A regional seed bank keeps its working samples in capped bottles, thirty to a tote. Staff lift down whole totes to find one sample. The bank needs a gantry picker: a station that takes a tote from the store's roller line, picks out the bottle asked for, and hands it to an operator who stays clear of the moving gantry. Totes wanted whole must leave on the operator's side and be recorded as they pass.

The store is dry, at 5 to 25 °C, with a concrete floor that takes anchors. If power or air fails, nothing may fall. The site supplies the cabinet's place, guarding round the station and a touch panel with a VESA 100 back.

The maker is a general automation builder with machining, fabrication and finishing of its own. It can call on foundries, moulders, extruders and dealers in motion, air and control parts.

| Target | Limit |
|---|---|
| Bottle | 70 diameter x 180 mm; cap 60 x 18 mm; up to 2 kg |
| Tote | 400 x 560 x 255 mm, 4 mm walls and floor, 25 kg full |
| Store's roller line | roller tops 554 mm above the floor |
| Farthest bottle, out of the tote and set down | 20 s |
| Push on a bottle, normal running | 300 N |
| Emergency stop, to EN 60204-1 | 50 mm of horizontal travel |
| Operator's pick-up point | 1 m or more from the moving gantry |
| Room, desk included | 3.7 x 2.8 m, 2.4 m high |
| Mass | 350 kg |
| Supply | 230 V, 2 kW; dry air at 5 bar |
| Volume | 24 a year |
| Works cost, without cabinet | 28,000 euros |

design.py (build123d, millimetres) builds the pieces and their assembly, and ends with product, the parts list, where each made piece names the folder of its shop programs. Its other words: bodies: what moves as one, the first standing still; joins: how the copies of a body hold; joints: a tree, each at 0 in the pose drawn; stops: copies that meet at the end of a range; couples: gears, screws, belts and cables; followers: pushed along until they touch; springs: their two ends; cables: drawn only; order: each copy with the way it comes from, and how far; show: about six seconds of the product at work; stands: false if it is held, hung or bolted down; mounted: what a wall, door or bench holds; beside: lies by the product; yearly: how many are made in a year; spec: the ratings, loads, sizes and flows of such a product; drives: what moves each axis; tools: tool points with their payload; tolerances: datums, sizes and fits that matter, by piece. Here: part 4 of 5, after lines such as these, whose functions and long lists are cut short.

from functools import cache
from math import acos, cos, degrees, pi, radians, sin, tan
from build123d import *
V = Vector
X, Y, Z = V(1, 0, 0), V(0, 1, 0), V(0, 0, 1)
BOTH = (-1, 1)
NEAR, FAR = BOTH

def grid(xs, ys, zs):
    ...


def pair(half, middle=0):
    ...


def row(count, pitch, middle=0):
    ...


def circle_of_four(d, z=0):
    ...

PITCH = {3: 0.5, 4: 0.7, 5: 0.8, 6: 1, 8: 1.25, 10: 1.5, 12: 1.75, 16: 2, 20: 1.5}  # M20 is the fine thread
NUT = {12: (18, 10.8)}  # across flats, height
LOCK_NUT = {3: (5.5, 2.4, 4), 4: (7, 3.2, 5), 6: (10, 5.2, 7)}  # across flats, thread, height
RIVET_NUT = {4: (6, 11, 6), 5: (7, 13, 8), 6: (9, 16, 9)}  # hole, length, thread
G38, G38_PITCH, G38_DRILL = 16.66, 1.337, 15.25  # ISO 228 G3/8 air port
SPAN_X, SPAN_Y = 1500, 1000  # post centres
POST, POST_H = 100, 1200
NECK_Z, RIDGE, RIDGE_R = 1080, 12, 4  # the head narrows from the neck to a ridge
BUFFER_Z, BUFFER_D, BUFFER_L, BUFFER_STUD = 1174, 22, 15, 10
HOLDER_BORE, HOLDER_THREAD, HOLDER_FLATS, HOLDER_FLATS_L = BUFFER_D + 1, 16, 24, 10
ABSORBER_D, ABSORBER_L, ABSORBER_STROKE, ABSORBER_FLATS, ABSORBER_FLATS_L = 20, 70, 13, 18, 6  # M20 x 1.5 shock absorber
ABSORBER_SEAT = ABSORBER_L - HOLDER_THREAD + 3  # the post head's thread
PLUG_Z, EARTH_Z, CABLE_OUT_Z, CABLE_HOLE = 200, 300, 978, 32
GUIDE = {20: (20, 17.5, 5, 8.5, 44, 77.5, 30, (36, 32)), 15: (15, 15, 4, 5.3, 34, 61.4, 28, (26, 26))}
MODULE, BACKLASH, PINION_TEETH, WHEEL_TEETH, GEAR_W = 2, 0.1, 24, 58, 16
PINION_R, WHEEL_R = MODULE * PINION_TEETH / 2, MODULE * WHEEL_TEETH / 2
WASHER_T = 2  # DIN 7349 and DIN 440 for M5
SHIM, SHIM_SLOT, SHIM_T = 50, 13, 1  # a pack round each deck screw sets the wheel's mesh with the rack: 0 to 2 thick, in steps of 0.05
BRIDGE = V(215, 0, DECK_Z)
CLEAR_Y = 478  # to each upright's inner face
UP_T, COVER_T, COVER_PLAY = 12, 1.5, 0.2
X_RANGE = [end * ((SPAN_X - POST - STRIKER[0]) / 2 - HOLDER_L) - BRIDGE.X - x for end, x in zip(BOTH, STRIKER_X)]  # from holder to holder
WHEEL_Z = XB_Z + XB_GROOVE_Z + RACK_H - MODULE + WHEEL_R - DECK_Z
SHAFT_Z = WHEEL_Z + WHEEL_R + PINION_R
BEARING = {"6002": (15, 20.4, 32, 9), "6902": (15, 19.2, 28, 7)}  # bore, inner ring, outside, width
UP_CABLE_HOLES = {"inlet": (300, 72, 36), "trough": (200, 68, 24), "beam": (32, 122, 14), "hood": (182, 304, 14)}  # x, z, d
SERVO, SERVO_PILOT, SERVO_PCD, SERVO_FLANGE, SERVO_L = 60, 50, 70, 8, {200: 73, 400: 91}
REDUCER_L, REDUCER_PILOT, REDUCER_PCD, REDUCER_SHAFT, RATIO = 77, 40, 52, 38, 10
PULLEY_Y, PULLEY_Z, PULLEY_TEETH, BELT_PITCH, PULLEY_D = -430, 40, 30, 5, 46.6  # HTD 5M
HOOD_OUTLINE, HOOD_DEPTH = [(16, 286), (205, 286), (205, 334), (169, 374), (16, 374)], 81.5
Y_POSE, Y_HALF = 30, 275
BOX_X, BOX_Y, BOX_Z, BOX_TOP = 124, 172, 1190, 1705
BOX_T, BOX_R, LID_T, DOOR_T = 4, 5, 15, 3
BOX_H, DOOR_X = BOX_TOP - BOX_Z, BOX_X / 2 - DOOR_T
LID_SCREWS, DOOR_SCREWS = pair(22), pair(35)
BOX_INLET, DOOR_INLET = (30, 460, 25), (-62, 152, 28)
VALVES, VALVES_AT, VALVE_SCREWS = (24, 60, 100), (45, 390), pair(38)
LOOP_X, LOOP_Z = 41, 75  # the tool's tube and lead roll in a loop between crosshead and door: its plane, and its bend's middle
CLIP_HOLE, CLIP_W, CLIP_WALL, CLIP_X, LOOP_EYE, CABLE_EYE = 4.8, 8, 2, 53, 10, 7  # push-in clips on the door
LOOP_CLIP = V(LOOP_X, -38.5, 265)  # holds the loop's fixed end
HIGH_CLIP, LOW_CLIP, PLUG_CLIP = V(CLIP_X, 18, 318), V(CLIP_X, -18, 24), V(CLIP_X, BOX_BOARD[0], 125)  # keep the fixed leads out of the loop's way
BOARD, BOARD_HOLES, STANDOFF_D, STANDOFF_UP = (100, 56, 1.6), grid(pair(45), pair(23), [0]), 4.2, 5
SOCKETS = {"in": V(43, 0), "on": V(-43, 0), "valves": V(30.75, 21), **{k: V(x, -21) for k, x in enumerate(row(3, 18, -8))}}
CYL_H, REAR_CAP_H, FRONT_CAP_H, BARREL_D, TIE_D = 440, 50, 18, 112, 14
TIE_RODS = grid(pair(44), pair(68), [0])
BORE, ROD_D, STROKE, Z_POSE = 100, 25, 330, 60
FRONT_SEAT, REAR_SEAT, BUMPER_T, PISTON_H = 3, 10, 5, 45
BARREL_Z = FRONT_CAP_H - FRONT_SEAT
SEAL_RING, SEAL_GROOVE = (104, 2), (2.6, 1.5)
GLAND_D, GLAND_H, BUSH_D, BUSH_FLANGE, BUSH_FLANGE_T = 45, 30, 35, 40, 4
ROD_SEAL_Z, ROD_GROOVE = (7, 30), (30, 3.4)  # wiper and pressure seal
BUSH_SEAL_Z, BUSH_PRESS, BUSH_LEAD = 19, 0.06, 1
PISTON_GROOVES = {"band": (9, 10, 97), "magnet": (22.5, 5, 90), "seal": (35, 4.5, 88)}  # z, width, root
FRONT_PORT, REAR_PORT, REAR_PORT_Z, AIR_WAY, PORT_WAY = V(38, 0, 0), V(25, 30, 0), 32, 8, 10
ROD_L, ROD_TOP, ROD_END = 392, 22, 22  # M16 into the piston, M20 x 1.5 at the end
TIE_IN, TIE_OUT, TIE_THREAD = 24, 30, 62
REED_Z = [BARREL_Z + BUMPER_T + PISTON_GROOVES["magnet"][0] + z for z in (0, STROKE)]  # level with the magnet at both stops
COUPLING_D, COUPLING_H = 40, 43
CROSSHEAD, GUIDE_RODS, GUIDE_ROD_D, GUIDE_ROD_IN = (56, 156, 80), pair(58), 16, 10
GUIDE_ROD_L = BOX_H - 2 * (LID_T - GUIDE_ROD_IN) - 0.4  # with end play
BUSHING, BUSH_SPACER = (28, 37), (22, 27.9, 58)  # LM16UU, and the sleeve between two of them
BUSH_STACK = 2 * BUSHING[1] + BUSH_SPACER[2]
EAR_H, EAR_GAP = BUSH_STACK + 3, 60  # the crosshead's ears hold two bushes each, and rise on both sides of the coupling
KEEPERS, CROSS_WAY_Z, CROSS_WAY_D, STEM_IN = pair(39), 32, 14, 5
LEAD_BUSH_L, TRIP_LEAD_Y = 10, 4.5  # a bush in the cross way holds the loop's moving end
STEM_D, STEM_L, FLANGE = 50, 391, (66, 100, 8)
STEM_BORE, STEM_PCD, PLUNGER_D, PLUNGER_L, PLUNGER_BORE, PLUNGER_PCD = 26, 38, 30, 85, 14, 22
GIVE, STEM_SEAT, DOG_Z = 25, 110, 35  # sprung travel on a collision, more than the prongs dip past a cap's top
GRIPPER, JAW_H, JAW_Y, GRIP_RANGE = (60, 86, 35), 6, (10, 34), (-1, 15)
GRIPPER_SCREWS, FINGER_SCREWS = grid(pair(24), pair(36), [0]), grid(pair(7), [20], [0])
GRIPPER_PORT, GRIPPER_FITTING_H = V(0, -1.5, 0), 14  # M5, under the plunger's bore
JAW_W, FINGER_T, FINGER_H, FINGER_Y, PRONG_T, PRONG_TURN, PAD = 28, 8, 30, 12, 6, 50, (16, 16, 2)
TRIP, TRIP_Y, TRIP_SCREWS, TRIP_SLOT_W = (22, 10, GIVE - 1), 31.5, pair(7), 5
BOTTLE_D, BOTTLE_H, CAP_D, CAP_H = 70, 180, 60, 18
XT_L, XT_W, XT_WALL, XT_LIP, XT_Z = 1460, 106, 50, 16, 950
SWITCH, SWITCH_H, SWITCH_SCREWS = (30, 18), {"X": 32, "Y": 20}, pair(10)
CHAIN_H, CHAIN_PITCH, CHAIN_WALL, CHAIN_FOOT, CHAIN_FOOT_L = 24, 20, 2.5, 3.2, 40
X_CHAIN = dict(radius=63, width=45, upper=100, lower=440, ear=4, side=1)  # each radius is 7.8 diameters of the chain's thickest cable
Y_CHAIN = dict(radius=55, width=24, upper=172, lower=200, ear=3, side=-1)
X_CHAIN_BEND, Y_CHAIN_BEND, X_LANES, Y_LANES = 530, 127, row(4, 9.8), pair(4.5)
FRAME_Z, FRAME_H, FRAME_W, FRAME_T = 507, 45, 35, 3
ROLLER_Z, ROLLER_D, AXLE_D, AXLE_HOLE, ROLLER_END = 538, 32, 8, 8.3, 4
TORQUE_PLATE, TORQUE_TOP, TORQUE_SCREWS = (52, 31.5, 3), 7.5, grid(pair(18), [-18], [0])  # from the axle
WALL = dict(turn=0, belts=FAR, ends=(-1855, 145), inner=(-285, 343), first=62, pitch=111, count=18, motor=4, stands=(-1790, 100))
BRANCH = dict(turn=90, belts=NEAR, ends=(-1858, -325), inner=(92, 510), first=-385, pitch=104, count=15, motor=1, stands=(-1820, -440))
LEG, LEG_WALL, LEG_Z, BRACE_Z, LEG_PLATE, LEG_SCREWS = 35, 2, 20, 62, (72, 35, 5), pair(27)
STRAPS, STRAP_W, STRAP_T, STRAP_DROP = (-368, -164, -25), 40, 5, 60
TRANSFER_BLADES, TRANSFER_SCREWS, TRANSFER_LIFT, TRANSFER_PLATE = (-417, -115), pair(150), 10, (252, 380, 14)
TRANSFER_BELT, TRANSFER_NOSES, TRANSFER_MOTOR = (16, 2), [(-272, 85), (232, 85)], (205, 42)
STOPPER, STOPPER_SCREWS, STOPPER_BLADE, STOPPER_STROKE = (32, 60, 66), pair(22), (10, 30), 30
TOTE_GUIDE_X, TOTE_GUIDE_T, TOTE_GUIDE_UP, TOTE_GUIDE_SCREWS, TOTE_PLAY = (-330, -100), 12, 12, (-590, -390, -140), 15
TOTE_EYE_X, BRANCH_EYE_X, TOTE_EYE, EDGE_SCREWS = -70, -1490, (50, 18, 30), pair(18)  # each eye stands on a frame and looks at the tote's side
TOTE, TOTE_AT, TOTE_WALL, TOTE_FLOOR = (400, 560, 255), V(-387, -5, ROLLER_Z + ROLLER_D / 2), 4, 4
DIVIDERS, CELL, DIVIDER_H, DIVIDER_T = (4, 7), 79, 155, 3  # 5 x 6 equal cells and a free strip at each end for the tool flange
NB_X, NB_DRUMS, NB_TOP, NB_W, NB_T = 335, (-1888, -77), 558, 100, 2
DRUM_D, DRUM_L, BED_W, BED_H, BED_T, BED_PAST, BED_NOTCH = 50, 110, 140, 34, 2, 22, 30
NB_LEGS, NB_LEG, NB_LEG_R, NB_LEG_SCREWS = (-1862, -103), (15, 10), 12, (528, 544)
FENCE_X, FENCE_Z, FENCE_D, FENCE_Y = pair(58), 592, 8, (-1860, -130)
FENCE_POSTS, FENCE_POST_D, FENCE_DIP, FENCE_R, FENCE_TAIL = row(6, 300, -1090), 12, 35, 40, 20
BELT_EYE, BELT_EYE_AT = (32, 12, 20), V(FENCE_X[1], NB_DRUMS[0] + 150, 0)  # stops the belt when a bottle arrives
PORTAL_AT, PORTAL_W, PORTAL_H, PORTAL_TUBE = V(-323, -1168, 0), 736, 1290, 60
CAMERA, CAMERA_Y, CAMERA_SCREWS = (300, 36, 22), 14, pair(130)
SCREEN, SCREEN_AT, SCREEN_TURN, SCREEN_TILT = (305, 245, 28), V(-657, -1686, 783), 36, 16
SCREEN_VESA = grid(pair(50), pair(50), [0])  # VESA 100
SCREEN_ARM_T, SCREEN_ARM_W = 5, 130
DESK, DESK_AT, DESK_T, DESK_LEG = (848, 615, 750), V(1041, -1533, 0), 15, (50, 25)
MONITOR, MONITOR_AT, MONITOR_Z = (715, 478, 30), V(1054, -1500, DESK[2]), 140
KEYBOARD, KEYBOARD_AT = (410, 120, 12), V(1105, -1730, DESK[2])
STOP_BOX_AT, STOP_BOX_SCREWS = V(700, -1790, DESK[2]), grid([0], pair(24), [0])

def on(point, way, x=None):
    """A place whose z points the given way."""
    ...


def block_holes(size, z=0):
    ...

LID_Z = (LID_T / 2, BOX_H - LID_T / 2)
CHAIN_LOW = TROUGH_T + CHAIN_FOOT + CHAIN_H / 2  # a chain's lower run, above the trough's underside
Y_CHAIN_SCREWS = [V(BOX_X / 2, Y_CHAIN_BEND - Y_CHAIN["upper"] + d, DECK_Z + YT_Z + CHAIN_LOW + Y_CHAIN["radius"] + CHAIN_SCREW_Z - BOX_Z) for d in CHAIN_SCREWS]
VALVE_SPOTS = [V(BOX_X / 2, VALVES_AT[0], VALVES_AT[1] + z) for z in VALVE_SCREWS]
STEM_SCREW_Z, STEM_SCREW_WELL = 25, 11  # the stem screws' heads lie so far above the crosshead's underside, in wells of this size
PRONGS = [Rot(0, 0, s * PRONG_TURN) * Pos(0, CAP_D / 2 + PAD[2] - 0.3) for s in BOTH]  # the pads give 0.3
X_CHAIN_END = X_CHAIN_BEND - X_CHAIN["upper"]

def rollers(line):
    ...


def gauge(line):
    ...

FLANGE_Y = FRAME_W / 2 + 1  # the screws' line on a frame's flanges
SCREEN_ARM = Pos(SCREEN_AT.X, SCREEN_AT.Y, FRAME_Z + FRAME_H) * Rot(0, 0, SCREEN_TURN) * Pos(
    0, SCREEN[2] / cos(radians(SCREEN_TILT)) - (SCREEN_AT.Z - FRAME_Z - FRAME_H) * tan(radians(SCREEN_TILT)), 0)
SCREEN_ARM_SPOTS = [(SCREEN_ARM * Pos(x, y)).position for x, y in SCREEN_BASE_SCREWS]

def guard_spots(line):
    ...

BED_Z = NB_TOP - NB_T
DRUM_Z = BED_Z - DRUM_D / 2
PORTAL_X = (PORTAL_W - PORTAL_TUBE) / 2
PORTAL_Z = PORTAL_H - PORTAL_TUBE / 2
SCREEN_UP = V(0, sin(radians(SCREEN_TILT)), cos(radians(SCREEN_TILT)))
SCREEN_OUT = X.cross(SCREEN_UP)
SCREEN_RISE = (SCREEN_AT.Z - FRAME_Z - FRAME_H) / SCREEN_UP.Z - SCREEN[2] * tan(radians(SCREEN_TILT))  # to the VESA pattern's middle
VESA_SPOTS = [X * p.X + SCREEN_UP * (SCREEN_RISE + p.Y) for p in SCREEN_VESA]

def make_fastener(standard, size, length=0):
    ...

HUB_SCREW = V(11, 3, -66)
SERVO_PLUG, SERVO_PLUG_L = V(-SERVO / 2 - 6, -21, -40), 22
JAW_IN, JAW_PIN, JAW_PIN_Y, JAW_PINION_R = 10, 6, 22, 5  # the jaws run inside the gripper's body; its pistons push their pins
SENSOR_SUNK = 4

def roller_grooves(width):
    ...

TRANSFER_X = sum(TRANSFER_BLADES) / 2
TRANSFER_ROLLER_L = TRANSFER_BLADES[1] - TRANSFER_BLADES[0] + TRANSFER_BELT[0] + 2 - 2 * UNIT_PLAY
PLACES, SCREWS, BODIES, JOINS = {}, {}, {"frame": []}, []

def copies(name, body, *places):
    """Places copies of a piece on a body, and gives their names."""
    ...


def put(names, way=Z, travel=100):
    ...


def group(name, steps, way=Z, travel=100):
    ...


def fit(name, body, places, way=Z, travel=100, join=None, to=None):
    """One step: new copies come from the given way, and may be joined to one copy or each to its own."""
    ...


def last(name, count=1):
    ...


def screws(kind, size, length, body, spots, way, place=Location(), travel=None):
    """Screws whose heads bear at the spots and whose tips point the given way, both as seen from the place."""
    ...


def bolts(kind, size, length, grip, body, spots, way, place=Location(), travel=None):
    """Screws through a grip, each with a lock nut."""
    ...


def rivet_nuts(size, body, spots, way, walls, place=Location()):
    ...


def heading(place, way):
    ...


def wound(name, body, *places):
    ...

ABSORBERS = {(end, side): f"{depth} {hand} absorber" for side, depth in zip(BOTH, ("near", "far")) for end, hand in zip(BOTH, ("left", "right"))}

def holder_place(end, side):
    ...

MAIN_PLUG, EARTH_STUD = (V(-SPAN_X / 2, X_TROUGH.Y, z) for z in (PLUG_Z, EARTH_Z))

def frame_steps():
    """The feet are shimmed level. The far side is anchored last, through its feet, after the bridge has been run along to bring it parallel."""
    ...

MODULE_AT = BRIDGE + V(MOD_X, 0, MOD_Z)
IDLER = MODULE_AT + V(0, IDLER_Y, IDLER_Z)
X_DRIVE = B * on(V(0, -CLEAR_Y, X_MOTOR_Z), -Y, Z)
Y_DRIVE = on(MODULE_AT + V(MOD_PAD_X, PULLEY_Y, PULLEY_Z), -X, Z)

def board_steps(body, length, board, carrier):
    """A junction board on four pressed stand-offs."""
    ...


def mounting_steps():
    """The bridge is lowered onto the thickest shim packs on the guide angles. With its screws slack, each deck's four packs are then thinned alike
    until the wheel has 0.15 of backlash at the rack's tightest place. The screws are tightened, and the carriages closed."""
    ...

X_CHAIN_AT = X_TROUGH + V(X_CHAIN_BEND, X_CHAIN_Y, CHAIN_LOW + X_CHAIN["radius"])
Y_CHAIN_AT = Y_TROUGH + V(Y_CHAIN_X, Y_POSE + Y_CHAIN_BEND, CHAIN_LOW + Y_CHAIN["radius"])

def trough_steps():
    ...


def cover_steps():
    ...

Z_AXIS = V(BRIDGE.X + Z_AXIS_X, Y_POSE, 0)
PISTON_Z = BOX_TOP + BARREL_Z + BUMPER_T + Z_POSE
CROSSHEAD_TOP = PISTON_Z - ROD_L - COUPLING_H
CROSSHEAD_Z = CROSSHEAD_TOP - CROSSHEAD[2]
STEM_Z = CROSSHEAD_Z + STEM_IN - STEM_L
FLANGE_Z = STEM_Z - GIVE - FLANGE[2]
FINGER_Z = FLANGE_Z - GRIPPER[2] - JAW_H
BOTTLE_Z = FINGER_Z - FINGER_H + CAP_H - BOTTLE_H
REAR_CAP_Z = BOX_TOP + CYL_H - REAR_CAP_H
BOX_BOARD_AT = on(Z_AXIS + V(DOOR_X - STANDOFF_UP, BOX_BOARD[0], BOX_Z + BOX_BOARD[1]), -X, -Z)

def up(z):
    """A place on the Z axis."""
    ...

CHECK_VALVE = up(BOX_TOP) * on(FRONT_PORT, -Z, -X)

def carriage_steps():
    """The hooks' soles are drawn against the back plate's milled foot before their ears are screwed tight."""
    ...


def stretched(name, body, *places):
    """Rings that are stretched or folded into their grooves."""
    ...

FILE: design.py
def cylinder_steps():
    floor, roof = BOX_TOP + BARREL_Z, REAR_CAP_Z + REAR_SEAT
    bush = [*fit("Rod bush", "carriage", [up(BOX_TOP - GLAND_H)]), *stretched("Bush seal", "carriage", up(BOX_TOP - GLAND_H + BUSH_SEAL_Z)),
            *[step for name, z in zip(("Wiper", "Rod seal"), ROD_SEAL_Z) for step in stretched(name, "carriage", up(BOX_TOP - GLAND_H + z))]]
    front = [*fit("Front cap", "carriage", [up(BOX_TOP)]), *group("rod bush", bush, Z, 80),
             *fit("Barrel seal", "carriage", [up(floor - SEAL_GROOVE[1] / 2)]),
             *fit("Bumper", "carriage", [up(floor)], join="glue", to=last("Front cap")),
             *fit("Check valve", "carriage", [CHECK_VALVE], -Z)]
    JOINS.append([*last("Rod bush"), *last("Front cap"), "press"])
    groove = lambda name, centred=False: up(PISTON_Z + PISTON_GROOVES[name][0] - (0 if centred else PISTON_GROOVES[name][1] / 2 - 0.1))
    piston = [*fit("Piston", "tool", [up(PISTON_Z)]), *fit("Piston rod", "tool", [up(PISTON_Z)], -Z),
              *stretched("Piston seal", "tool", groove("seal", True)), *stretched("Wear band", "tool", groove("band")),
              *stretched("Magnet band", "tool", groove("magnet"))]
    rear = [*fit("Rear cap", "carriage", [up(REAR_CAP_Z)]),
            *fit("Barrel seal", "carriage", [up(roof + SEAL_GROOVE[1] / 2)], -Z),
            *fit("Bumper", "carriage", [up(roof - BUMPER_T)], -Z, join="glue", to=last("Rear cap")),
            *fit("Elbow fitting", "carriage", [up(REAR_CAP_Z) * on(V(REAR_PORT.X, BOX_Y / 2, REAR_PORT_Z), Y, -Z)], Y),
            *fit("Tie rod", "carriage", [up(REAR_CAP_Z) * Pos(p) for p in TIE_RODS], -Z)]
    for z in REED_Z[::-1]:
        rear += fit("Reed switch", "carriage", [up(BOX_TOP + z) * on(TIE_RODS[3], Z, -TIE_RODS[3])], -Z, CYL_H, "clamp", last("Tie rod"))
    rear += fit("Nut M12", "carriage", [up(BOX_TOP + FRONT_CAP_H) * Pos(p) for p in TIE_RODS], -Z)
    return [*front, *group("piston", piston, Z, ROD_L + 60), *fit("Barrel", "carriage", [up(floor)], Z, 200), *group("rear cap", rear, Z, CYL_H),
            *fit("Box top", "carriage", [up(BOX_TOP - LID_T)], -Z, 400),
            *fit("Nut M12", "carriage", [up(BOX_TOP - LID_T - NUT[12][1]) * Pos(p) for p in TIE_RODS], -Z)]


def crosshead_steps():
    steps, ears = fit("Crosshead", "tool", [up(CROSSHEAD_Z)]), up(CROSSHEAD_Z + EAR_H)
    for name, depth in (("Ball bush", BUSH_STACK), ("Bush spacer", BUSH_STACK - BUSHING[1]), ("Ball bush", BUSHING[1])):
        steps += fit(name, "tool", [ears * Pos(0, y, -depth) for y in GUIDE_RODS], Z, EAR_H + 20)
    return [*steps, *fit("Washer M5", "tool", [ears * Pos(Y * y) for y in KEEPERS]),
            *screws("button", 5, 10, "tool", grid([0], KEEPERS, [WASHER_T]), -Z, ears),
            *fit("Stem", "tool", [up(STEM_Z)], -Z),
            *screws("cap", 5, 30, "tool", circle_of_four(STEM_PCD, STEM_SCREW_Z), -Z, up(CROSSHEAD_Z), EAR_H + 20),
            *fit("Lead bush", "tool", [up(CROSSHEAD_Z + CROSS_WAY_Z) * Pos(X * CROSSHEAD[0] / 2)], X, 30, "press", last("Crosshead")),
            *fit("Floating coupling", "tool", [up(CROSSHEAD_TOP)])]


def lid_screw_steps(z):
    return [step for s in BOTH for step in screws("button", 5, 16, "carriage", grid(LID_SCREWS, [s * BOX_Y / 2], [z]), Y * -s, up(BOX_Z))]


def z_unit_steps():
    return [*cylinder_steps(), *group("crosshead", crosshead_steps(), -Z),
            *fit("Guide rod", "carriage", [up(BOX_Z + LID_T - GUIDE_ROD_IN) * Pos(Y * y) for y in GUIDE_RODS], -Z, BOX_H),
            *fit("Box floor", "carriage", [up(BOX_Z)], -Z, STEM_L)]


def finger_steps(body, place):
    steps = fit("Finger", body, [place])
    for prong in PRONGS:
        pad = place * prong * on(Z * (CAP_H / 2 - FINGER_H), -Y, X)
        steps += fit("Finger pad", body, [pad], heading(pad, Z), 20, "glue", last("Finger"))
    return group(body, steps, -Z) + screws("sunk", 4, 16, body, [p - Z * FINGER_T for p in FINGER_SCREWS], Z, place)


def gripper_steps():
    flange, top = up(FLANGE_Z), FLANGE[2]
    gripper = copies("Gripper", "gripper", flange) + copies("Far jaw", "far jaw", flange) + copies("Near jaw", "near jaw", flange * Rot(0, 0, 180))
    gripper += copies("Gripper pinion", "gripper pinion", flange)
    return [*fit("Plunger", "gripper", [flange * Pos(Z * top)]), *fit("Tool flange", "gripper", [flange], -Z),
            *screws("sunk", 4, 16, "gripper", circle_of_four(PLUNGER_PCD), Z, flange),
            *group("gripper unit", put(gripper) + fit("Gripper fitting", "gripper", [flange * Pos(GRIPPER_PORT)]), -Z),
            *screws("sunk", 5, 16, "gripper", [p + Z * top for p in GRIPPER_SCREWS], -Z, flange),
            *fit("Trip switch", "gripper", [flange * Pos(0, TRIP_Y, top)]),
            *screws("cap", 3, 25, "gripper", grid(TRIP_SCREWS, [TRIP_Y], [top + TRIP[2] - SENSOR_SUNK]), -Z, flange),
            *finger_steps("far jaw", up(FINGER_Z)), *finger_steps("near jaw", up(FINGER_Z) * Rot(0, 0, 180)),
            *fit("Stem spring", "gripper", [flange * Pos(Z * (top + PLUNGER_L))])]


def door_steps():
    box = up(BOX_Z)
    door = [*fit("Box door", "carriage", [box]), *fit("Valve block", "carriage", [box * Pos(DOOR_X, *VALVES_AT)], -X),
            *screws("button", 4, 10, "carriage", VALVE_SPOTS, -X, box), *board_steps("carriage", 8, BOX_BOARD_AT, last("Box door")),
            *rivet_nuts(4, "carriage", Y_CHAIN_SCREWS, -X, last("Box door"), box),
            *fit("Loop clip", "carriage", [box * on(LOOP_CLIP, -X, Z)], -X, 20, "press", last("Box door")),
            *fit("Cable clip", "carriage", [box * on(p, -X, way) for p, way in ((HIGH_CLIP, Y), (LOW_CLIP, Y), (PLUG_CLIP, Z))], -X, 20, "press", last("Box door")),
            *fit("Door grommet", "carriage", [box * on(V(BOX_X / 2, *DOOR_INLET[:2]), X)], X, 20, "snap", last("Box door"))]
    return [*fit("Box grommet", "carriage", [box * on(V(BOX_INLET[0], BOX_Y / 2, BOX_INLET[1]), Y)], Y, 20, "snap", last("Box")),
            *group("door", door, X), *screws("button", 5, 12, "carriage", grid([BOX_X / 2], DOOR_SCREWS, LID_Z), -X, box),
            *fit("Y chain", "carriage", [on(Y_CHAIN_AT, Z, -Y)], Z, 200),
            *screws("button", 4, 16, "carriage", [p + X * (Y_CHAIN["ear"] + CHAIN_WALL) for p in Y_CHAIN_SCREWS], -X, box, 60)]


def z_steps():
    steps = [*group("Z unit", z_unit_steps(), X, 200), *lid_screw_steps(LID_Z[0]), *lid_screw_steps(LID_Z[1]), *group("gripper", gripper_steps(), -Z, 150)]
    for s in BOTH:
        steps += screws("set", 5, 16, "tool", [V(s * STEM_D / 2, 0, DOG_Z)], X * -s, up(STEM_Z))
    return steps


# ---------------------------------------------------------------- conveyors
ROLLER_BODIES = {"Wall": [], "Branch": []}

def stand_steps(title, line, x):
    place = Rot(0, 0, line["turn"]) * Pos(X * x)
    legs = [line["inner"][0] - FLANGE_Y, line["inner"][1] + FLANGE_Y]
    return [*fit(f"{title} brace", "frame", [place * Pos(0, sum(legs) / 2, BRACE_Z)]),
            *fit("Leg", "frame", [place * Pos(0, y, LEG_Z) for y in legs], heading(place, X), join="weld", to=last(f"{title} brace")),
            *fit("Leg plate", "frame", [place * Pos(0, y, FRAME_Z) for y in legs], join="weld", to=last("Leg", 2)),
            *fit("Levelling foot", "frame", [place * on(Y * y, Z, X * (sum(line["ends"]) / 2 - x)) for y in legs], -Z, join="press", to=last("Leg", 2))]


def bolt_steps(line, side, xs, grip):
    """Screws from below, with their nuts inside a side frame."""
    place = Rot(0, 0, line["turn"]) * Pos(0, line["inner"][side > 0] + side * FLANGE_Y, FRAME_Z)
    return bolts("cap", 6, 16, grip + FRAME_T, "frame", grid(xs, [0], [-grip]), Z, place)


def side_steps(title, line, side, name):
    """A side frame with what is fitted to it on the bench."""
    web = Rot(0, 0, line["turn"]) * Pos(0, line["inner"][side > 0], 0)
    steps, inward = fit(name, "frame", [web * Pos(Z * FRAME_Z)]), heading(web, Y * -side)
    if side == line["belts"]:
        guards = [web * on(V(x, 0, ROLLER_Z), Y * side, X) for x in guard_spots(line)]
        steps += fit(f"{title} guard", "frame", guards, inward, 30, "press", last(name))
    elif line is BRANCH:
        eye, seat_z = web * Pos(BRANCH_EYE_X, side * FLANGE_Y, FRAME_Z + FRAME_H), TOTE_EYE[2] - SENSOR_SUNK
        steps += fit("Tote eye", "frame", [eye]) + bolts("cap", 4, 35, seat_z + FRAME_T, "frame", grid(EDGE_SCREWS, [0], [seat_z]), -Z, eye)
    return group(name, steps, -inward, 60) if len(steps) > 1 else steps


def torque_plate(line):
    """Its place on the outside of the belts' frame."""
    side = line["belts"]
    return Rot(0, 0, line["turn"]) * on(V(rollers(line)[line["motor"]], line["inner"][side > 0] + side * FRAME_T, ROLLER_Z), Y * side, X * -side)


def conveyor_steps(title, line, frames):
    place, width, middle = Rot(0, 0, line["turn"]), gauge(line), sum(line["inner"]) / 2
    across, stands = heading(place, Y), [x + dx for x in line["stands"] for dx in LEG_SCREWS]
    steps = side_steps(title, line, NEAR, frames[0])
    for k, x in enumerate(rollers(line)):
        kind, spot = f"{title} {'motor ' * (k == line['motor'])}", place * on(V(x, middle, ROLLER_Z), Y * line["belts"], X)
        ROLLER_BODIES[title].append((f"{title.lower()} roller {k + 1}", *copies(kind + "roller", f"{title.lower()} roller {k + 1}", spot), spot.position))
        steps += put(last(kind + "roller") + copies(kind + "axle", "frame", spot), across, 60)
    belts = [place * on(V(x, middle + line["belts"] * roller_grooves(width)[k % 2], ROLLER_Z), Y, X) for k, x in enumerate(rollers(line)[:-1])]
    steps += wound(f"{title} belt", "frame", *belts) + side_steps(title, line, FAR, frames[1])
    plate, t = torque_plate(line), TORQUE_PLATE[2]
    steps += fit("Torque plate", "frame", [plate], heading(plate, Z), 50)
    steps += bolts("button", 4, 12, t + FRAME_T, "frame", [p + Z * t for p in TORQUE_SCREWS], -Z, plate, 50)
    for x in line["stands"]:
        steps += group(f"{title} stand {x}", stand_steps(title, line, x), -Z)
    return steps + bolt_steps(line, NEAR, stands, LEG_PLATE[2]) + bolt_steps(line, FAR, stands, LEG_PLATE[2])


WALL_MIDDLE = sum(WALL["inner"]) / 2
WALL_EDGE = V(0, WALL["inner"][1] + FLANGE_Y, FRAME_Z + FRAME_H)
CRADLE = V(0, WALL_MIDDLE, FRAME_Z - STRAP_DROP)
TRANSFER_ROLLER = CRADLE + V(TRANSFER_X, *TRANSFER_MOTOR)


def wall_steps():
    floor, eye, edge = Pos(CRADLE), TOTE_EYE[2] - SENSOR_SUNK, Pos(WALL_EDGE)
    transfer = copies("Transfer", "frame", floor) + copies("Transfer lift", "transfer", floor)
    transfer += copies("Transfer roller", "transfer roller", on(TRANSFER_ROLLER - X * TRANSFER_ROLLER_L / 2, X))
    transfer += copies("Transfer belt", "transfer", *[floor * Pos(X * x) for x in TRANSFER_BLADES])
    cradle = [*put(transfer), *fit("Strap", "frame", [Pos(x, WALL_MIDDLE, FRAME_Z) for x in STRAPS[:2]], -Z),
              *screws("cap", 6, 12, "frame", grid(STRAPS[:2], TRANSFER_SCREWS, [-STRAP_T]), Z, floor)]
    stopper = [*put(copies("Stopper", "frame", floor * Pos(X * STRAPS[2])) + copies("Stopper blade", "stopper", floor * Pos(X * STRAPS[2]))),
               *fit("Strap", "frame", [Pos(STRAPS[2], WALL_MIDDLE, FRAME_Z)], -Z),
               *screws("cap", 6, 12, "frame", grid(STRAPS[2:], STOPPER_SCREWS, [-STRAP_T]), Z, floor)]
    guide_top = TOTE_GUIDE_UP + TOTE_GUIDE_T
    return [*conveyor_steps("Wall", WALL, ("Wall frame front", "Wall frame back")), *group("transfer", cradle, -Z, 150), *group("stopper", stopper, -Z, 150),
            *bolt_steps(WALL, NEAR, STRAPS, STRAP_T), *bolt_steps(WALL, FAR, STRAPS, STRAP_T),
            *fit("Guide spacer", "frame", [edge * Pos(X * x) for x in TOTE_GUIDE_SCREWS]),
            *fit("Tote guide", "frame", [edge * Pos(Z * TOTE_GUIDE_UP)]),
            *bolts("cap", 6, 35, guide_top + FRAME_T, "frame", grid(TOTE_GUIDE_SCREWS, [0], [guide_top]), -Z, edge),
            *fit("Tote eye", "frame", [edge * Pos(X * TOTE_EYE_X)]),
            *bolts("cap", 4, 35, eye + FRAME_T, "frame", grid(EDGE_SCREWS, [0], [eye]), -Z, edge * Pos(X * TOTE_EYE_X))]


SCREEN_PLACE = SCREEN_ARM * on(SCREEN_UP * SCREEN_RISE + SCREEN_OUT * SCREEN[2], SCREEN_OUT, X)


def branch_steps():
    screen = copies("Screen", "frame", SCREEN_PLACE) + copies("Screen glass", "frame", SCREEN_PLACE)
    return [*conveyor_steps("Branch", BRANCH, ("Branch frame right", "Branch frame left")), *fit("Screen arm", "frame", [SCREEN_ARM]),
            *bolts("button", 6, 16, SCREEN_ARM_T + FRAME_T, "frame", [p + Z * SCREEN_ARM_T for p in SCREEN_ARM_SPOTS], -Z),
            *put(screen, heading(SCREEN_PLACE, Z)),
            *screws("button", 4, 12, "frame", [p - SCREEN_OUT * SCREEN_ARM_T for p in VESA_SPOTS], SCREEN_OUT, SCREEN_ARM)]


def tote_steps():
    floor = TOTE_AT + Z * TOTE_FLOOR
    return [*fit("Tote", "tote", [Pos(TOTE_AT)]),
            *fit("Long divider", "tote", [on(floor + X * x, X, Y) for x in row(DIVIDERS[0], CELL)], Z, 300, "rests", last("Tote")),
            *fit("Cross divider", "tote", [on(floor + Y * y, -Y, X) for y in row(DIVIDERS[1], CELL)], Z, 300, "rests", last("Tote"))]


def narrow_belt_steps():
    bed = Pos(NB_X, 0, BED_Z)
    steps = fit("Belt bed", "frame", [bed])
    for kind, y in zip(("Idler", "Motor"), NB_DRUMS):
        drum = on(V(NB_X - DRUM_L / 2, y, DRUM_Z), X)
        steps += put(copies(f"{kind} drum", f"{kind.lower()} drum", drum) + copies(f"{kind} drum axle", "frame", drum))
    steps += wound("Narrow belt", "frame", Pos(NB_X, 0, DRUM_Z)) + fit("Belt leg", "frame", [Pos(NB_X, y) for y in NB_LEGS], -Z)
    for s in BOTH:
        steps += screws("button", 6, 12, "frame", grid([NB_X + s * BED_W / 2], NB_DRUMS, [DRUM_Z]), X * -s)
        steps += screws("button", 5, 12, "frame", grid([NB_X + s * BED_W / 2], NB_LEGS, NB_LEG_SCREWS), X * -s)
    eye, seat_z = bed * on(BELT_EYE_AT, Z, Y), BELT_EYE[2] - SENSOR_SUNK
    steps += fit("Belt eye", "frame", [eye]) + bolts("cap", 3, 25, seat_z + BED_T, "frame", grid(SWITCH_SCREWS, [0], [seat_z]), -Z, eye)
    return [*steps, *fit("Fence post", "frame", [bed * Pos(p) for p in grid(FENCE_X, FENCE_POSTS, [0])]),
            *screws("cap", 5, 12, "frame", grid(FENCE_X, FENCE_POSTS, [-BED_T]), Z, bed, 90),
            *fit("Fence", "frame", [Pos(NB_X + x, FENCE_Y[1], FENCE_Z) for x in FENCE_X], -Y, FENCE_Y[1] - FENCE_Y[0]),
            *screws("set", 4, 6, "frame", grid(FENCE_X, FENCE_POSTS, [FENCE_Z - BED_Z + FENCE_D / 2 + 6]), -Z, bed)]


CAMERA_AT = PORTAL_AT + V(0, CAMERA_Y, PORTAL_H - PORTAL_TUBE)


def portal_steps():
    feet = [Pos(PORTAL_AT + X * s * PORTAL_X) for s in BOTH]
    return [*fit("Portal beam", "frame", [Pos(PORTAL_AT + Z * PORTAL_Z)]),
            *fit("Portal leg", "frame", [feet[0], feet[1] * Rot(0, 0, 180)], -Z, join="weld", to=last("Portal beam")),
            *fit("Portal foot", "frame", feet, -Z, join="weld", to=last("Portal leg", 2)),
            *rivet_nuts(5, "frame", grid(CAMERA_SCREWS, [0], [0]), Z, last("Portal beam"), Pos(CAMERA_AT)),
            *fit("Camera", "frame", [Pos(CAMERA_AT)], -Z),
            *screws("cap", 5, 35, "frame", grid(CAMERA_SCREWS, [0], [-CAMERA[2]]), Z, Pos(CAMERA_AT))]


MONITOR_PLACE = on(MONITOR_AT + Z * (MONITOR_Z + MONITOR[1] / 2), -Y, X)


def desk_steps():
    steps = fit("Desk", "frame", [Pos(DESK_AT)])
    for names, place in ((("Monitor", "Monitor glass"), MONITOR_PLACE), (("Keyboard",), Pos(KEYBOARD_AT))):
        steps += put([copies(name, "frame", place)[0] for name in names])
        JOINS.append([*last(names[0]), *last("Desk"), "rests"])
    return [*steps, *put(copies("Stop box", "frame", Pos(STOP_BOX_AT)) + copies("Stop button", "frame", Pos(STOP_BOX_AT))),
            *screws("button", 4, 25, "frame", STOP_BOX_SCREWS, Z, Pos(STOP_BOX_AT - Z * DESK_T))]


def bottle_steps():
    return put(copies("Bottle", "bottle", up(BOTTLE_Z)) + copies("Bottle cap", "bottle", up(BOTTLE_Z)), -Z, 30)


# Where the leads of the units round the gantry meet those of the cabinet
WALL_PLUGS = dict(zip(("transfer motor", "transfer valve", "transfer air", "stopper valve", "stopper air", "wall", "eye"), grid(row(7, 18, 64), [432], [0])))
AIR_COUPLINGS = {key: p for key, p in WALL_PLUGS.items() if "air" in key}
FLOOR_PLUGS = {**{key: p for key, p in WALL_PLUGS.items() if key not in AIR_COUPLINGS}, "branch": V(-58, -372, 0), "branch eye": V(-484, -1752, 0),
               "belt": V(408, -50, 0), "belt eye": V(412, -1800, 0), "stop": V(700, -1752, 0)}
DATA_PLUGS = {"camera": V(38, -1005, 0), "screen": V(-502, -1752, 0), "monitor": V(1404, -1172, 0)}
POWER_PLUG = V(1422, -1172, 0)

ORDER = [*frame_steps(), *mounting_steps(), *carriage_steps(), *z_steps(), *trough_steps(), *door_steps(), *cover_steps(), *bottle_steps(),
          *group("wall conveyor", wall_steps(), -X, 1200), *group("tote", tote_steps(), -X, 1500), *group("branch conveyor", branch_steps(), -Y, 600),
          *group("narrow belt", narrow_belt_steps(), -Y, 600), *group("portal", portal_steps(), Z, 700), *group("desk", desk_steps()),
          *fit("Lead plug", "frame", [Pos(p) for p in FLOOR_PLUGS.values()], Y), *fit("Air coupling", "frame", [Pos(p) for p in AIR_COUPLINGS.values()], Y),
          *fit("Data plug", "frame", [Pos(p) for p in DATA_PLUGS.values()], Y), *fit("Power plug", "frame", [Pos(POWER_PLUG)], Y)]


def make_screw(name):
    return make_fastener(*SCREWS[name])


# ================================================================ what each piece is
S235, DC01, C45, CRMO, FREE = "mild steel S235", "steel DC01", "steel C45", "alloy steel 42CrMo4", "free-cutting steel 11SMnPb30"
ALU, EXTRUDED, SHEET_ALU = "aluminium 6061-T6", "aluminium 6063-T6", "aluminium 5052-H32"
GREY, MID_GREY, PALE, WHITE, BLACK = "#a4a6ae paint", "#8e8f96 paint", "#dfe0e4 paint", "#f0f0f2 paint", "#1e1e20 paint"
NAVY, LILAC, BRIGHT, BLUED = "#1d2270 paint", "#c3c5d6 paint", "aluminium", "blackened steel"
MADE = {name: (material, finish) for material, finish, names in [
    (S235, GREY, "Foot, Post, Trough post, Cable post"),
    (ALU, GREY, "Post head"),
    (FREE, BLUED, "Buffer holder, Wheel axle, Axle spacer"),
    (EXTRUDED, BRIGHT, "X beam, Module"),
    (EXTRUDED, MID_GREY, "Box beam"),
    (SHEET_ALU, MID_GREY, "Hatch"),
    (SHEET_ALU, BRIGHT, "Service cover"),
    (C45, BLUED, "Rack, Tie rod"),
    (CRMO, BLUED, "Pinion, Wheel, Cross shaft, Idler shaft"),
    (ALU, BLACK, "Deck, End plate, Near upright, Far upright, Striker, Back plate, Front cap, Rear cap"),
    (EXTRUDED, WHITE, "Side angle, Guide angle"),
    (DC01, BLACK, "Near cover, Far cover, Hood, Y trough, Chain arm, Belt bed"),
    (DC01, GREY, "X trough"),
    (SHEET_ALU, BLACK, "Saddle, Hook"),
    (SHEET_ALU, PALE, "Box, Box door"),
    (ALU, PALE, "Box top, Box floor"),
    (ALU, BRIGHT, "Tension block, Belt carrier, Barrel, Piston, Crosshead, Bush spacer, Stem, Tool flange, Finger"),
    (C45, "chrome", "Piston rod"),
    ("phosphor bronze", "bronze", "Rod bush"),
    ("stainless steel 303", "stainless steel", "Plunger, Fence post"),
    ("spring steel", "steel", "Stem spring"),
    ("rubber NBR", "black rubber", "Bumper, Finger pad"),
    ("FR4", "green plastic", "Junction board"),
    (S235, LILAC, "Wall frame front, Wall frame back, Branch frame left, Branch frame right, Torque plate"),
    (S235, "#48484c paint", "Screen arm"),
    (S235, NAVY, "Leg, Leg plate, Wall brace, Branch brace, Strap, Belt leg"),
    (S235, WHITE, "Fence, Portal leg, Portal beam, Portal foot"),
    ("PP", "white plastic", "Long divider, Cross divider"),
    ("acetal (POM)", "white plastic", "Tote guide")] for name in names.split(", ")}


def threads(spots, way, size, depth, male=False, pitch=None):
    return [{"male": male, "d": size, "pitch": pitch or PITCH[size], "from": list(p), "to": list(p + way * depth)} for p in spots]


def bought(what, material=None, finish=None, grams=None, threads=None, **more):
    return {key: value for key, value in dict(bought=what, material=material, finish=finish, grams=grams, threads=threads, **more).items() if value}


def guide(size):
    return f"profile guide HG{size} with wipers, light preload"


REDUCER = "planetary reducer, size 60, 10:1, 40 N m"
ABSORBER_UNIT = f"hydraulic shock absorber M20 x 1.5, stroke {ABSORBER_STROKE}, 40 J, self-compensating, with return spring"
X_SERVO, Y_SERVO = (f"AC servo motor 230 V {w} W 3000 rpm with 17-bit absolute encoder" for w in (400, 200))
GRIPPER_UNIT = f"parallel gripper, single-acting air cylinder with rack set, spring-shut, {GRIP_RANGE[1] - GRIP_RANGE[0]} a jaw, 90 N"
IDLER_UNIT = "toothed idler pulley HTD 5M, 24 teeth, flanged, on two ball bearings, bore 15"
TRANSFER_UNIT = "pop-up belt transfer, 50 kg: air cylinder 50 x 10 with 24 V valve and two switches, reversing motor roller 24 V 30 W"
STOPPER_UNIT = "stopper cylinder with a blade, stroke 30, with 24 V valve and switch"
X_DRAG, Y_DRAG = (f"drag chain 19 x {c['width'] - 5} R{c['radius']} with end brackets" for c in (X_CHAIN, Y_CHAIN))
MOTOR_DRUM, IDLER_DRUM = "drum motor 50 x 110, 24 V 30 W, geared", "idler drum 50 x 110, crowned, with ball bearings"
TOUCH, PANEL_PC = "touch screen 15 inch with its own processor, power over Ethernet, 48 V 15 W, VESA 100", "all-in-one PC 32 inch on its stand, 24 V 90 W, Ethernet"
STOP = "emergency stop button in a box, two NC contacts, 24 V"
BLACK_PLASTIC, DARK, GLASS, ZINC = "black plastic", "#48484c plastic", "#9c9ca4 plastic", "zinc steel"
ROLLER_WHITE = "#e8e8ec paint"
BOUGHT = {
    **{name: bought(f"{standard} M{size}x{length}", finish=ZINC if name in ("Cap screw M10x25", "Button screw M6x30") else None) for name, (standard, size, length) in SCREWS.items()},
    "Nut M12": bought("ISO4032 M12"),
    **{f"Lock nut M{size}": bought(f"ISO10511 M{size}") for size in LOCK_NUT},
    **{f"Rivet nut M{size}": bought(f"blind rivet nut M{size}, knurled, with a flush head", "steel", ZINC, threads=threads([Z * -length], Z, size, thread))
       for size, (_, length, thread) in RIVET_NUT.items()},
    "Earth lug": bought("ring terminal M6 for 4 mm2, toothed", "copper", "nickel"),
    **{f"{ring} ring {number}": bought(f"BEARING {number}") for ring in ("Inner", "Outer") for number in BEARING},
    **{f"Stand-off M3x{length}": bought(f"STANDOFF M3x{length}") for length in (8, 10)},
    "Washer M5": bought("heavy washer DIN 7349, 5.3 x 15 x 2", "steel", ZINC),
    "Pulley washer": bought("large washer DIN 440, 5.5 x 18 x 2", "steel", ZINC),
    "Washer M8": bought("heavy washer DIN 6340, 8.4 x 23 x 4", "steel", ZINC),
    "Dowel": bought("ISO2338 5x20"),
    "Key": bought("parallel key DIN 6885 A 5 x 5 x 16", "steel", "steel"),
    "Guide spacer": bought(f"spacer sleeve 6.4 x 16 x {TOTE_GUIDE_UP}", "aluminium", BRIGHT),
    "Buffer": bought("polyurethane buffer 22 x 15 with M6 stud", "TPU", "#b01820 plastic", 10, threads([V()], -Z, 6, BUFFER_STUD, True)),
    "Shock absorber": bought(ABSORBER_UNIT, "steel", BLUED, 125, threads([Z * HOLDER_THREAD], -Z, ABSORBER_D, ABSORBER_L, True)),
    "Absorber rod": bought(ABSORBER_UNIT, "steel", "chrome", 20),
    "Absorber cap": bought("polyurethane striker cap 22 x 15, push-on, for a button of 17", "TPU", "#b01820 plastic", 5),
    "Shim": bought(f"slotted machine shims {SHIM} x {SHIM}, slot {SHIM_SLOT}, in leaves of 0.05 to 1", "stainless steel 304", "stainless steel"),
    "Hole plug": bought("hole plug 15", "TPE", "#a4a6ae plastic"),
    "Window plug": bought("hole plug 64", "TPE", "#c8c8cc plastic"),
    **{f"{name} grommet": bought(f"grommet {d}", "rubber EPDM", "black rubber") for name, d in (
        ("Post", CABLE_HOLE), ("Box", BOX_INLET[2]), ("Door", DOOR_INLET[2]), ("Inlet", UP_CABLE_HOLES["inlet"][2]),
        ("Trough", UP_CABLE_HOLES["trough"][2]), ("Motor", UP_CABLE_HOLES["beam"][2]))},
    "Loop clip": bought(f"push-in stand-off cable clip {LOOP_EYE}, ribbed peg for a hole of {CLIP_HOLE}", "PA6", BLACK_PLASTIC),
    "Cable clip": bought(f"push-in cable clip {CABLE_EYE}, ribbed peg for a hole of {CLIP_HOLE}", "PA6", BLACK_PLASTIC),
    "Lead bush": bought(f"slit cable gland insert {CROSS_WAY_D}, with holes of 3 and 4", "rubber NBR", "black rubber"),
    "Main plug": bought("heavy-duty bulkhead connector, size 10B, keyed, with modules for 230 V 16 A, the 24 V supply, signals, air and earth", "aluminium", "#8e8f96 paint", 160),
    "Lead plug": bought("M12 plug, keyed, 24 V 4 A", "PA6", BLACK_PLASTIC, 15),
    "Power plug": bought("M12 power plug, L-coded, 24 V 12 A", "PA6", BLACK_PLASTIC, 20),
    "Data plug": bought("M12 Ethernet plug, X-coded, shielded", "brass", "nickel", 30),
    "Air coupling": bought("quick coupling for 6 air tube", "brass", "nickel", 35),
    "X rail": bought(guide(20), "steel", "steel", 3000),
    "Top rail": bought(guide(15), "steel", "steel", 1100),
    "Low rail": bought(guide(15), "steel", "steel", 1270),
    **{f"Block {size}": bought(guide(size), "steel", "steel", grams, threads(block_holes(size, GUIDE[size][6]), -Z, GUIDE[size][2], GUIDE[size][2] + 1)) for size, grams in ((20, 300), (15, 180))},
    "Reducer case": bought(REDUCER, "aluminium", BRIGHT, 750, threads(circle_of_four(REDUCER_PCD), -Z, 5, 12) + threads(circle_of_four(SERVO_PCD, -REDUCER_L), Z, 5, 12)),
    "Reducer output": bought(REDUCER, "steel", "steel", 230, threads([Z * REDUCER_SHAFT], -Z, 5, 12.5)),
    "Reducer input": bought(REDUCER, "steel", "steel", 140, threads([HUB_SCREW - Y * 3.5], -Y, 4, 10)),
    "X servo": bought(X_SERVO, "aluminium", BLACK, 950),
    "X rotor": bought(X_SERVO, "steel", "steel", 320),
    "Y servo": bought(Y_SERVO, "aluminium", BLACK, 680),
    "Y rotor": bought(Y_SERVO, "steel", "steel", 240),
    "Pulley": bought("timing pulley HTD 5M, 30 teeth, flanged, bore 14 with keyway", "aluminium", BRIGHT, 115),
    "Idler pulley": bought(IDLER_UNIT, "aluminium", BRIGHT, 55),
    "Idler sleeve": bought(IDLER_UNIT, "steel", "steel", 25),
    "Y belt": bought("toothed belt HTD 5M x 20, steel cords", "TPU", "black rubber", 140),
    "Belt clamp": bought("toothed clamp plate for HTD 5M x 20", "aluminium", BRIGHT, 36),
    "Hood post": bought("hexagon spacer M5 x 80, male and female", "steel", ZINC, 35, threads([V()], -Z, 5, 8, True) + threads([Z * (HOOD_DEPTH - COVER_T)], -Z, 5, 12)),
    "X chain": bought(X_DRAG, "PA6", BLACK_PLASTIC, 260),
    "X chain foot": bought(X_DRAG, "PA6", BLACK_PLASTIC, 7),
    "Y chain": bought(Y_DRAG, "PA6", BLACK_PLASTIC, 130),
    "Y chain foot": bought(Y_DRAG, "PA6", BLACK_PLASTIC, 5),
    "X switch": bought("inductive switch 30 x 18 x 32, side-sensing, 24 V PNP, range 4", "PBT-GF30", BLACK_PLASTIC, 28),
    "Y switch": bought("inductive switch 30 x 18 x 20, factor 1, 24 V PNP, range 6", "PBT-GF30", BLACK_PLASTIC, 20),
    "Trip switch": bought("inductive switch 22 x 10 x 24, side-sensing, factor 1, 24 V PNP, range 3", "PBT-GF30", BLACK_PLASTIC, 9),
    "Reed switch": bought("reed switch 24 V with its tie-rod clip", "PA6", BLACK_PLASTIC, 6),
    "Tote eye": bought("photoelectric sensor 24 V PNP, range 300", "ABS", BLACK_PLASTIC, 40),
    "Belt eye": bought("miniature photoelectric sensor for clear objects, 24 V PNP, range 100", "ABS", BLACK_PLASTIC, 10),
    "Valve block": bought("valve terminal 24 V 3 W: a 5/3 valve with closed centre, a 3/2 valve, a locked regulator, a non-return valve and flow controls", "aluminium", BRIGHT, 330,
                          threads(grid([0], [0], VALVE_SCREWS), -X, 4, 9)),
    "Elbow fitting": bought("elbow push-in fitting G3/8 x 8", "brass", "nickel", 55, threads([V()], -Z, G38, 9, True, G38_PITCH)),
    "Check valve": bought("pilot-operated check valve G3/8, push-in 8, pilot 4", "brass", "nickel", 60, threads([V()], -Z, G38, 9, True, G38_PITCH)),
    "Gripper fitting": bought("straight push-in fitting M5 x 4, with a hexagon socket", "brass", "nickel", 3, threads([V()], -Z, 5, 4, True)),
    "Barrel seal": bought("ORING 104x2", "rubber NBR"),
    "Piston seal": bought("low-friction pneumatic piston seal 100 x 88 x 4.2", "rubber NBR", "black rubber"),
    "Bush seal": bought("ORING 31x2", "rubber NBR"),
    "Rod seal": bought("low-friction pneumatic rod seal 25 x 30 x 3.2", "rubber NBR", "black rubber"),
    "Wiper": bought("wiper ring 25 x 30 x 3.2", "rubber NBR", "black rubber"),
    "Wear band": bought("split wear band 100 x 10", "PTFE", "white plastic", flexible=True),
    "Magnet band": bought("flexible piston magnet, split, 98 x 90 x 5", "rubber NBR", "black rubber"),
    "Floating coupling": bought("floating coupling M20 x 1.5 to M16", "steel", BLUED, 330,
                                threads([V()], -Z, 16, 16, True) + threads([Z * COUPLING_H], -Z, 20, ROD_END + 3, pitch=1.5)),
    "Guide rod": bought(f"precision shaft 16 h6 x {GUIDE_ROD_L:g}, hardened and ground", "hardened shaft steel", "chrome", 795),
    "Ball bush": bought("linear ball bearing LM16UU", "steel", "steel", 69),
    "Gripper": bought(GRIPPER_UNIT, "aluminium", BRIGHT, 430, threads([*GRIPPER_SCREWS, GRIPPER_PORT], -Z, 5, 10)),
    **{f"{side} jaw": bought(GRIPPER_UNIT, "steel", BLUED, 90, threads([p - Z * (GRIPPER[2] + JAW_H) for p in FINGER_SCREWS], Z, 4, 10)) for side in ("Near", "Far")},
    "Gripper pinion": bought(GRIPPER_UNIT, "steel", BLUED, 6),
    "Bottle": bought("PET seed bottle 600 ml with its cap", "PET", "clear", 45, prop=True),
    "Bottle cap": bought("PET seed bottle 600 ml with its cap", "PP", "clear", 10, prop=True),
    "Levelling foot": bought("levelling foot with a floor tab, and insert for 35 tube", "steel", BLUED, 110),
    "Transfer": bought(TRANSFER_UNIT, "aluminium", NAVY, 4800, threads(grid(STRAPS[:2], TRANSFER_SCREWS, [0]), Z, 6, 12)),
    "Transfer lift": bought(TRANSFER_UNIT, "aluminium", NAVY, 3600),
    "Transfer roller": bought(TRANSFER_UNIT, "steel", ZINC, 980),
    "Transfer belt": bought(TRANSFER_UNIT, "TPU", "black rubber", 50),
    "Stopper": bought(STOPPER_UNIT, "aluminium", BRIGHT, 280, threads(grid([0], STOPPER_SCREWS, [0]), Z, 6, 12)),
    "Stopper blade": bought(STOPPER_UNIT, "steel", "steel", 170),
    "Tote": bought("tote 560 x 400 x 255", "PP", "#2446b4 plastic", 2400, prop=True),
    "Motor drum": bought(MOTOR_DRUM, "steel", "steel", 650),
    "Motor drum axle": bought(MOTOR_DRUM, "steel", "steel", 140, threads([Z * -13], Z, 6, 12) + threads([Z * (DRUM_L + 13)], -Z, 6, 12)),
    "Idler drum": bought(IDLER_DRUM, "aluminium", BRIGHT, 400),
    "Idler drum axle": bought(IDLER_DRUM, "steel", "steel", 140, threads([Z * -13], Z, 6, 12) + threads([Z * (DRUM_L + 13)], -Z, 6, 12)),
    "Narrow belt": bought("polyurethane conveyor belt 100 x 2, spliced in place", "TPU", "#2f7d18 plastic", 900),
    "Camera": bought("camera bar with fill lights, power over Ethernet, 48 V 12 W", "aluminium", WHITE, 420),
    "Screen": bought(TOUCH, "ABS", DARK, 2000, threads([p - Z * SCREEN[2] for p in SCREEN_VESA], Z, 4, 8)),
    "Screen glass": bought(TOUCH, "glass", GLASS, 370),
    "Monitor": bought(PANEL_PC, "ABS", DARK, 7000),
    "Monitor glass": bought(PANEL_PC, "glass", GLASS, 1800),
    "Keyboard": bought("wireless keyboard", "ABS", "#26262a plastic", 600),
    "Desk": bought("desk 848 x 615", "MDF", WHITE, 11000),
    "Stop box": bought(STOP, "PC", "yellow plastic", 150, threads(STOP_BOX_SCREWS, Z, 4, 12)),
    "Stop button": bought(STOP, "PC", "red plastic", 35)}
for title, line, grams in (("Wall", WALL, 520), ("Branch", BRANCH, 360)):
    plain, motor = f"conveyor roller 32 x {gauge(line)} with ball bearings and sprung axle", f"motor roller 32 x {gauge(line)}, 24 V 30 W, geared, with a hexagon axle"
    BOUGHT |= {f"{title} roller": bought(plain, "steel", ROLLER_WHITE, grams), f"{title} axle": bought(plain, "steel", ZINC, round(0.42 * gauge(line))),
               f"{title} motor roller": bought(motor, "steel", ROLLER_WHITE, grams + 700), f"{title} motor axle": bought(motor, "steel", ZINC, round(0.42 * gauge(line))),
               f"{title} belt": bought(f"elastic ribbed belt 2 PJ for {line['pitch']} centres", "rubber EPDM", "#d8d8dc rubber"),
               f"{title} guard": bought(f"finger guard for ribbed roller belts, {line['pitch']} centres", "PA6", BLACK_PLASTIC, 18)}
PLANNED = {"Buffer holder": threads([V()], Z, ABSORBER_D, HOLDER_THREAD), "Post head": threads([V(POST / 2, 0, BUFFER_Z - NECK_Z)], -X, ABSORBER_D, ABSORBER_SEAT),
           "Tie rod": threads([Z * 3], Z, 12, TIE_IN - 3, True), "Rear cap": threads(TIE_RODS, Z, 12, TIE_IN + 3),
           "Piston rod": threads([Z * 4], Z, 16, ROD_TOP - 4, True), "Piston": threads([V()], Z, 16, ROD_TOP + 3)}


def piece(name):
    entry = {"folder": name.lower().replace(" ", "_"), "material": MADE[name][0], "finish": MADE[name][1]}
    return entry | ({"threads": PLANNED[name]} if name in PLANNED else {}) | ({"inside": NAVY} if " frame " in name else {})


# ================================================================ joints
Y_RANGE, Z_RANGE = pair(Y_HALF, -Y_POSE), (-Z_POSE, STROKE - Z_POSE)
TOTE_STOP = STRAPS[2] - STOPPER_BLADE[0] / 2 - TOTE[0] / 2  # here the tool reaches all its cells
TOTE_RANGE = (TOTE_AT.X - TOTE_STOP, TOTE_AT.X - WALL["ends"][0] - TOTE[0] / 2)


def slide(name, base, body, at, axis, travel):
    return {"name": name, "type": "slide", "on": base, "moves": body, "at": list(at), "axis": list(axis), "range": list(travel)}


def hinge(name, base, at, axis):
    return {"name": name, "type": "hinge", "on": base, "moves": name, "at": list(at), "axis": list(axis)}


def stops(joint, travel, low, high):
    return [{"joint": joint, "at": at, "between": between} for at, between in zip(travel, (low, high))]


def couple(follower, driver, between, ratio=None, **how):
    return {"follows": follower, "drive": driver, "between": between, **({"ratio": ratio} if ratio else {}), **how}

JOINTS = [slide("X", "frame", "bridge", BRIDGE, X, X_RANGE),
          slide("Y", "bridge", "carriage", MODULE_AT + Y * Y_POSE, Y, Y_RANGE),
          slide("Z", "carriage", "tool", Z_AXIS + Z * CROSSHEAD_TOP, Z, Z_RANGE),
          slide("give", "tool", "gripper", Z_AXIS + Z * STEM_Z, Z, (0, GIVE)),
          slide("grip", "gripper", "far jaw", Z_AXIS + Z * FINGER_Z, Y, GRIP_RANGE),
          slide("near jaw", "gripper", "near jaw", Z_AXIS + Z * FINGER_Z, -Y, GRIP_RANGE),
          hinge("gripper pinion", "gripper", Z_AXIS + Z * FINGER_Z, Z),
          slide("bottle", "gripper", "bottle", Z_AXIS + Z * BOTTLE_Z, -Z, (0, 30)) | {"comes_out": True, "holds_by": ["Finger pad-1", "Bottle cap-1"]},
          slide("tote", "frame", "tote", TOTE_AT, -X, TOTE_RANGE) | {"loose": True},
          slide("stopper", "frame", "stopper", CRADLE + X * STRAPS[2], -Z, (0, STOPPER_STROKE)),
          slide("transfer", "frame", "transfer", CRADLE + X * TRANSFER_X, Z, (0, TRANSFER_LIFT)),
          hinge("transfer roller", "transfer", TRANSFER_ROLLER, X),
          *[slide(rod, "frame", rod, holder_place(end, side).position, X * end, (0, ABSORBER_STROKE)) for (end, side), rod in ABSORBERS.items()],
          *[hinge(name, "bridge", BRIDGE + V(0, side * SPAN_Y / 2, WHEEL_Z), Y) for name, side in (("near wheel", NEAR), ("far wheel", FAR))],
          hinge("cross shaft", "bridge", BRIDGE + Z * SHAFT_Z, Y),
          *[hinge(f"X {part}", "bridge", X_DRIVE.position, Y) for part in ("output", "rotor")],
          *[hinge(f"Y {part}", "bridge", Y_DRIVE.position, X) for part in ("output", "rotor")],
          hinge("idler", "bridge", IDLER, X),
          *[hinge(name, "frame", at, axis) for title, axis in (("Wall", Y), ("Branch", X)) for name, _, at in ROLLER_BODIES[title]],
          *[hinge(f"{kind} drum", "frame", V(NB_X, y, DRUM_Z), X) for kind, y in zip(("idler", "motor"), NB_DRUMS)]]
MOTOR_ROLLERS = {title: ROLLER_BODIES[title][line["motor"]][0] for title, line in (("Wall", WALL), ("Branch", BRANCH))}
COUPLES = [couple("near wheel", "X", ["Wheel-1", "Rack-1"], degrees(1 / WHEEL_R)),
           couple("cross shaft", "near wheel", ["Pinion-1", "Wheel-1"], -WHEEL_TEETH / PINION_TEETH),
           couple("far wheel", "cross shaft", ["Wheel-2", "Pinion-2"], -PINION_TEETH / WHEEL_TEETH),
           couple("X output", "cross shaft", ["Pinion-3", "Pinion-1"], -1),
           couple("X rotor", "X output", ["Reducer input-1", "Reducer output-1"], RATIO, unit=True),
           # The carrier is clamped to the belt and is no wheel: 150 mm a turn of the pulley
           couple("Y output", "Y", ["Pulley-1", "Belt carrier-1"], -360 / PULLEY_TEETH / BELT_PITCH, belt="Y belt-1"),
           couple("Y rotor", "Y output", ["Reducer input-2", "Reducer output-2"], RATIO, unit=True),
           couple("idler", "Y output", ["Idler pulley-1", "Pulley-1"], belt="Y belt-1"),
           couple("gripper pinion", "grip", ["Gripper pinion-1", "Far jaw-1"], degrees(1 / JAW_PINION_R), unit=True),
           couple("near jaw", "gripper pinion", ["Near jaw-1", "Gripper pinion-1"], radians(JAW_PINION_R), unit=True),
           couple("idler drum", "motor drum", ["Idler drum-1", "Motor drum-1"], belt="Narrow belt-1")]
for title, line in (("Wall", WALL), ("Branch", BRANCH)):
    for k, neighbours in enumerate(zip(ROLLER_BODIES[title], ROLLER_BODIES[title][1:])):
        driver, follower = neighbours if k >= line["motor"] else neighbours[::-1]
        COUPLES.append(couple(follower[0], driver[0], [follower[1], driver[1]], belt=f"{title} belt-{k + 1}"))


# ================================================================ cables and hoses
def cable(d, finish, *runs):
    """Each run is a body and the corners that are fast to it; a corner is rounded to three diameters, or to its fourth number."""
    corners = [(body, V(x, y, z)) for body, *points in runs for x, y, z, *_ in points]
    radii = [max(own, default=3 * d) for _, *points in runs for _, _, _, *own in points]
    ways = [b[1] - a[1] for a, b in zip(corners, corners[1:])]
    through = [(*corners[0], ways[0])]
    for k, ((body, p), before, after) in enumerate(zip(corners[1:], ways, ways[1:])):
        room = min(before.length / (2 if k else 1.05), after.length / (2 if k < len(ways) - 2 else 1.05))
        reach = min(radii[k + 1] * tan(radians(before.get_angle(after)) / 2), room)
        through += [(body, p - before.normalized() * reach, before), (body, p + after.normalized() * reach, after)]
    through.append((*corners[-1], ways[-1]))
    apart = [new for old, new in zip([None, *through], through) if not old or (new[1] - old[1]).length > 0.5]
    return {"d": d, "finish": finish, "through": [[body, [round(c, 1) for c in p], [round(c, 3) for c in way.normalized()]] for body, p, way in apart]}


def post_run(dx, dz, lane):
    """From the main plug up the post and out into the X trough."""
    x, z, y = MAIN_PLUG.X + dx, CABLE_OUT_Z + dz, -SPAN_Y / 2 - 2 * dz
    return [V(x, MAIN_PLUG.Y, PLUG_Z - dz), V(x, y, PLUG_Z - dz), V(x, y, z), V(x, lane, z), V(70 - XT_L / 2, lane, XT_Z + CHAIN_LOW)]


def x_chain_run(k):
    """The runs of the k-th lane, from the main plug through the chain, back over it and up behind the near upright. The last is the air's."""
    lane, r = X_CHAIN_AT.Y + X_LANES[::-1][k], X_CHAIN["radius"]
    high, back = X_CHAIN_AT.Z + r, X_CHAIN_AT.Z + r + 52
    rise = hole("inlet", 0, -45, -17) if k == 3 else hole("inlet", 0, 9 * k - 10)
    return (("frame", *post_run(*((-4.5, 4.5), (-4.5, -4.5), (4.5, 4.5), (4.5, -4.5))[k], lane)),
            ("bridge", *[(X_CHAIN_AT.X + r, lane, z, r) for z in (X_CHAIN_AT.Z - r, high)], *[V(X_CHAIN_END - 35, lane, z) for z in (high, back)],
             V(rise.X, lane, back), V(rise.X, lane, rise.Z)))


def y_chain_run(dx):
    """From the Y trough through the chain and the door into the box."""
    x, r, inlet = Y_CHAIN_AT.X + dx, Y_CHAIN["radius"], Z_AXIS + V(0, DOOR_INLET[0] - dx, BOX_Z + DOOR_INLET[1])
    return (("bridge", V(x, -320, Y_CHAIN_AT.Z - r)),
            ("carriage", *[(x, Y_CHAIN_AT.Y + r, z, r) for z in pair(r, Y_CHAIN_AT.Z)], V(x, inlet.Y, Y_CHAIN_AT.Z + r), V(x, inlet.Y, inlet.Z), inlet + X * 36))


def hole(name, depth=0, dx=0, dz=0):
    """A spot on a cable hole's axis, so deep behind the near upright's inner face."""
    x, z, _ = UP_CABLE_HOLES[name]
    return BRIDGE + V(x + dx, -CLEAR_Y - depth, z + dz)


def socket(board, name, *bends):
    """A lead's way out of a board's socket, through corners that are measured from it."""
    return [(board * Pos(SOCKETS[name] + V(p))).position for p in ((0, 0, BOARD[2] + 2), *bends)]


def in_box(x, y, z):
    return Z_AXIS + V(x, y, BOX_Z + z)


def down_the_stem(dx, dy):
    """Along the door, down from the loop's clip and up to the crosshead; the lead's loop lies round the tube's."""
    way, x, y = CROSSHEAD_Z + CROSS_WAY_Z, CLIP_X + dx, LOOP_CLIP.Y + (GRIPPER_PORT.Y + TRIP_LEAD_Y) / 2 - dy
    r = (dy - y) / 2
    return (("carriage", in_box(x, HIGH_CLIP.Y + 12, HIGH_CLIP.Z), in_box(x, y, HIGH_CLIP.Z), in_box(LOOP_X, y, LOOP_CLIP.Z + 12),
             *[(*in_box(LOOP_X, leg, LOOP_Z - r), r) for leg in (y, dy)]),
            ("tool", Z_AXIS + V(LOOP_X, dy, way), Z_AXIS + V(0, dy, way)))


def to_floor(plug, *corners):
    end = plug + V(0, -22, 7.5)
    return "frame", *corners, end + V(0, -19, 110), end - Y * 19, end


ORANGE, SIGNAL, AIR = "#d06010 rubber", "#77777c rubber", "#9db8d8 rubber"
UNDER_COVER = 27
X_PLUG, Y_PLUG = ((drive * Pos(SERVO_PLUG + Z * (dz - REDUCER_L))).position for drive, dz in ((X_DRIVE, SERVO_PLUG_L / 2), (Y_DRIVE, -SERVO_PLUG_L / 2)))
VALVE_TOP, VALVE_LOW = VALVES_AT[1] + VALVES[2] / 2 - 6, VALVES_AT[1] - VALVES[2] / 2 + 6
WALL_LEG = V(WALL["stands"][1], WALL_EDGE.Y + 26, FRAME_Z + 14)
BRANCH_EYE = V(-BRANCH["inner"][1] - FLANGE_Y, BRANCH_EYE_X, FRAME_Z + FRAME_H)
DESK_BACK = DESK_AT + V(DESK[0] / 2 - 43, DESK[1] / 2 + 12, DESK[2] + 6)
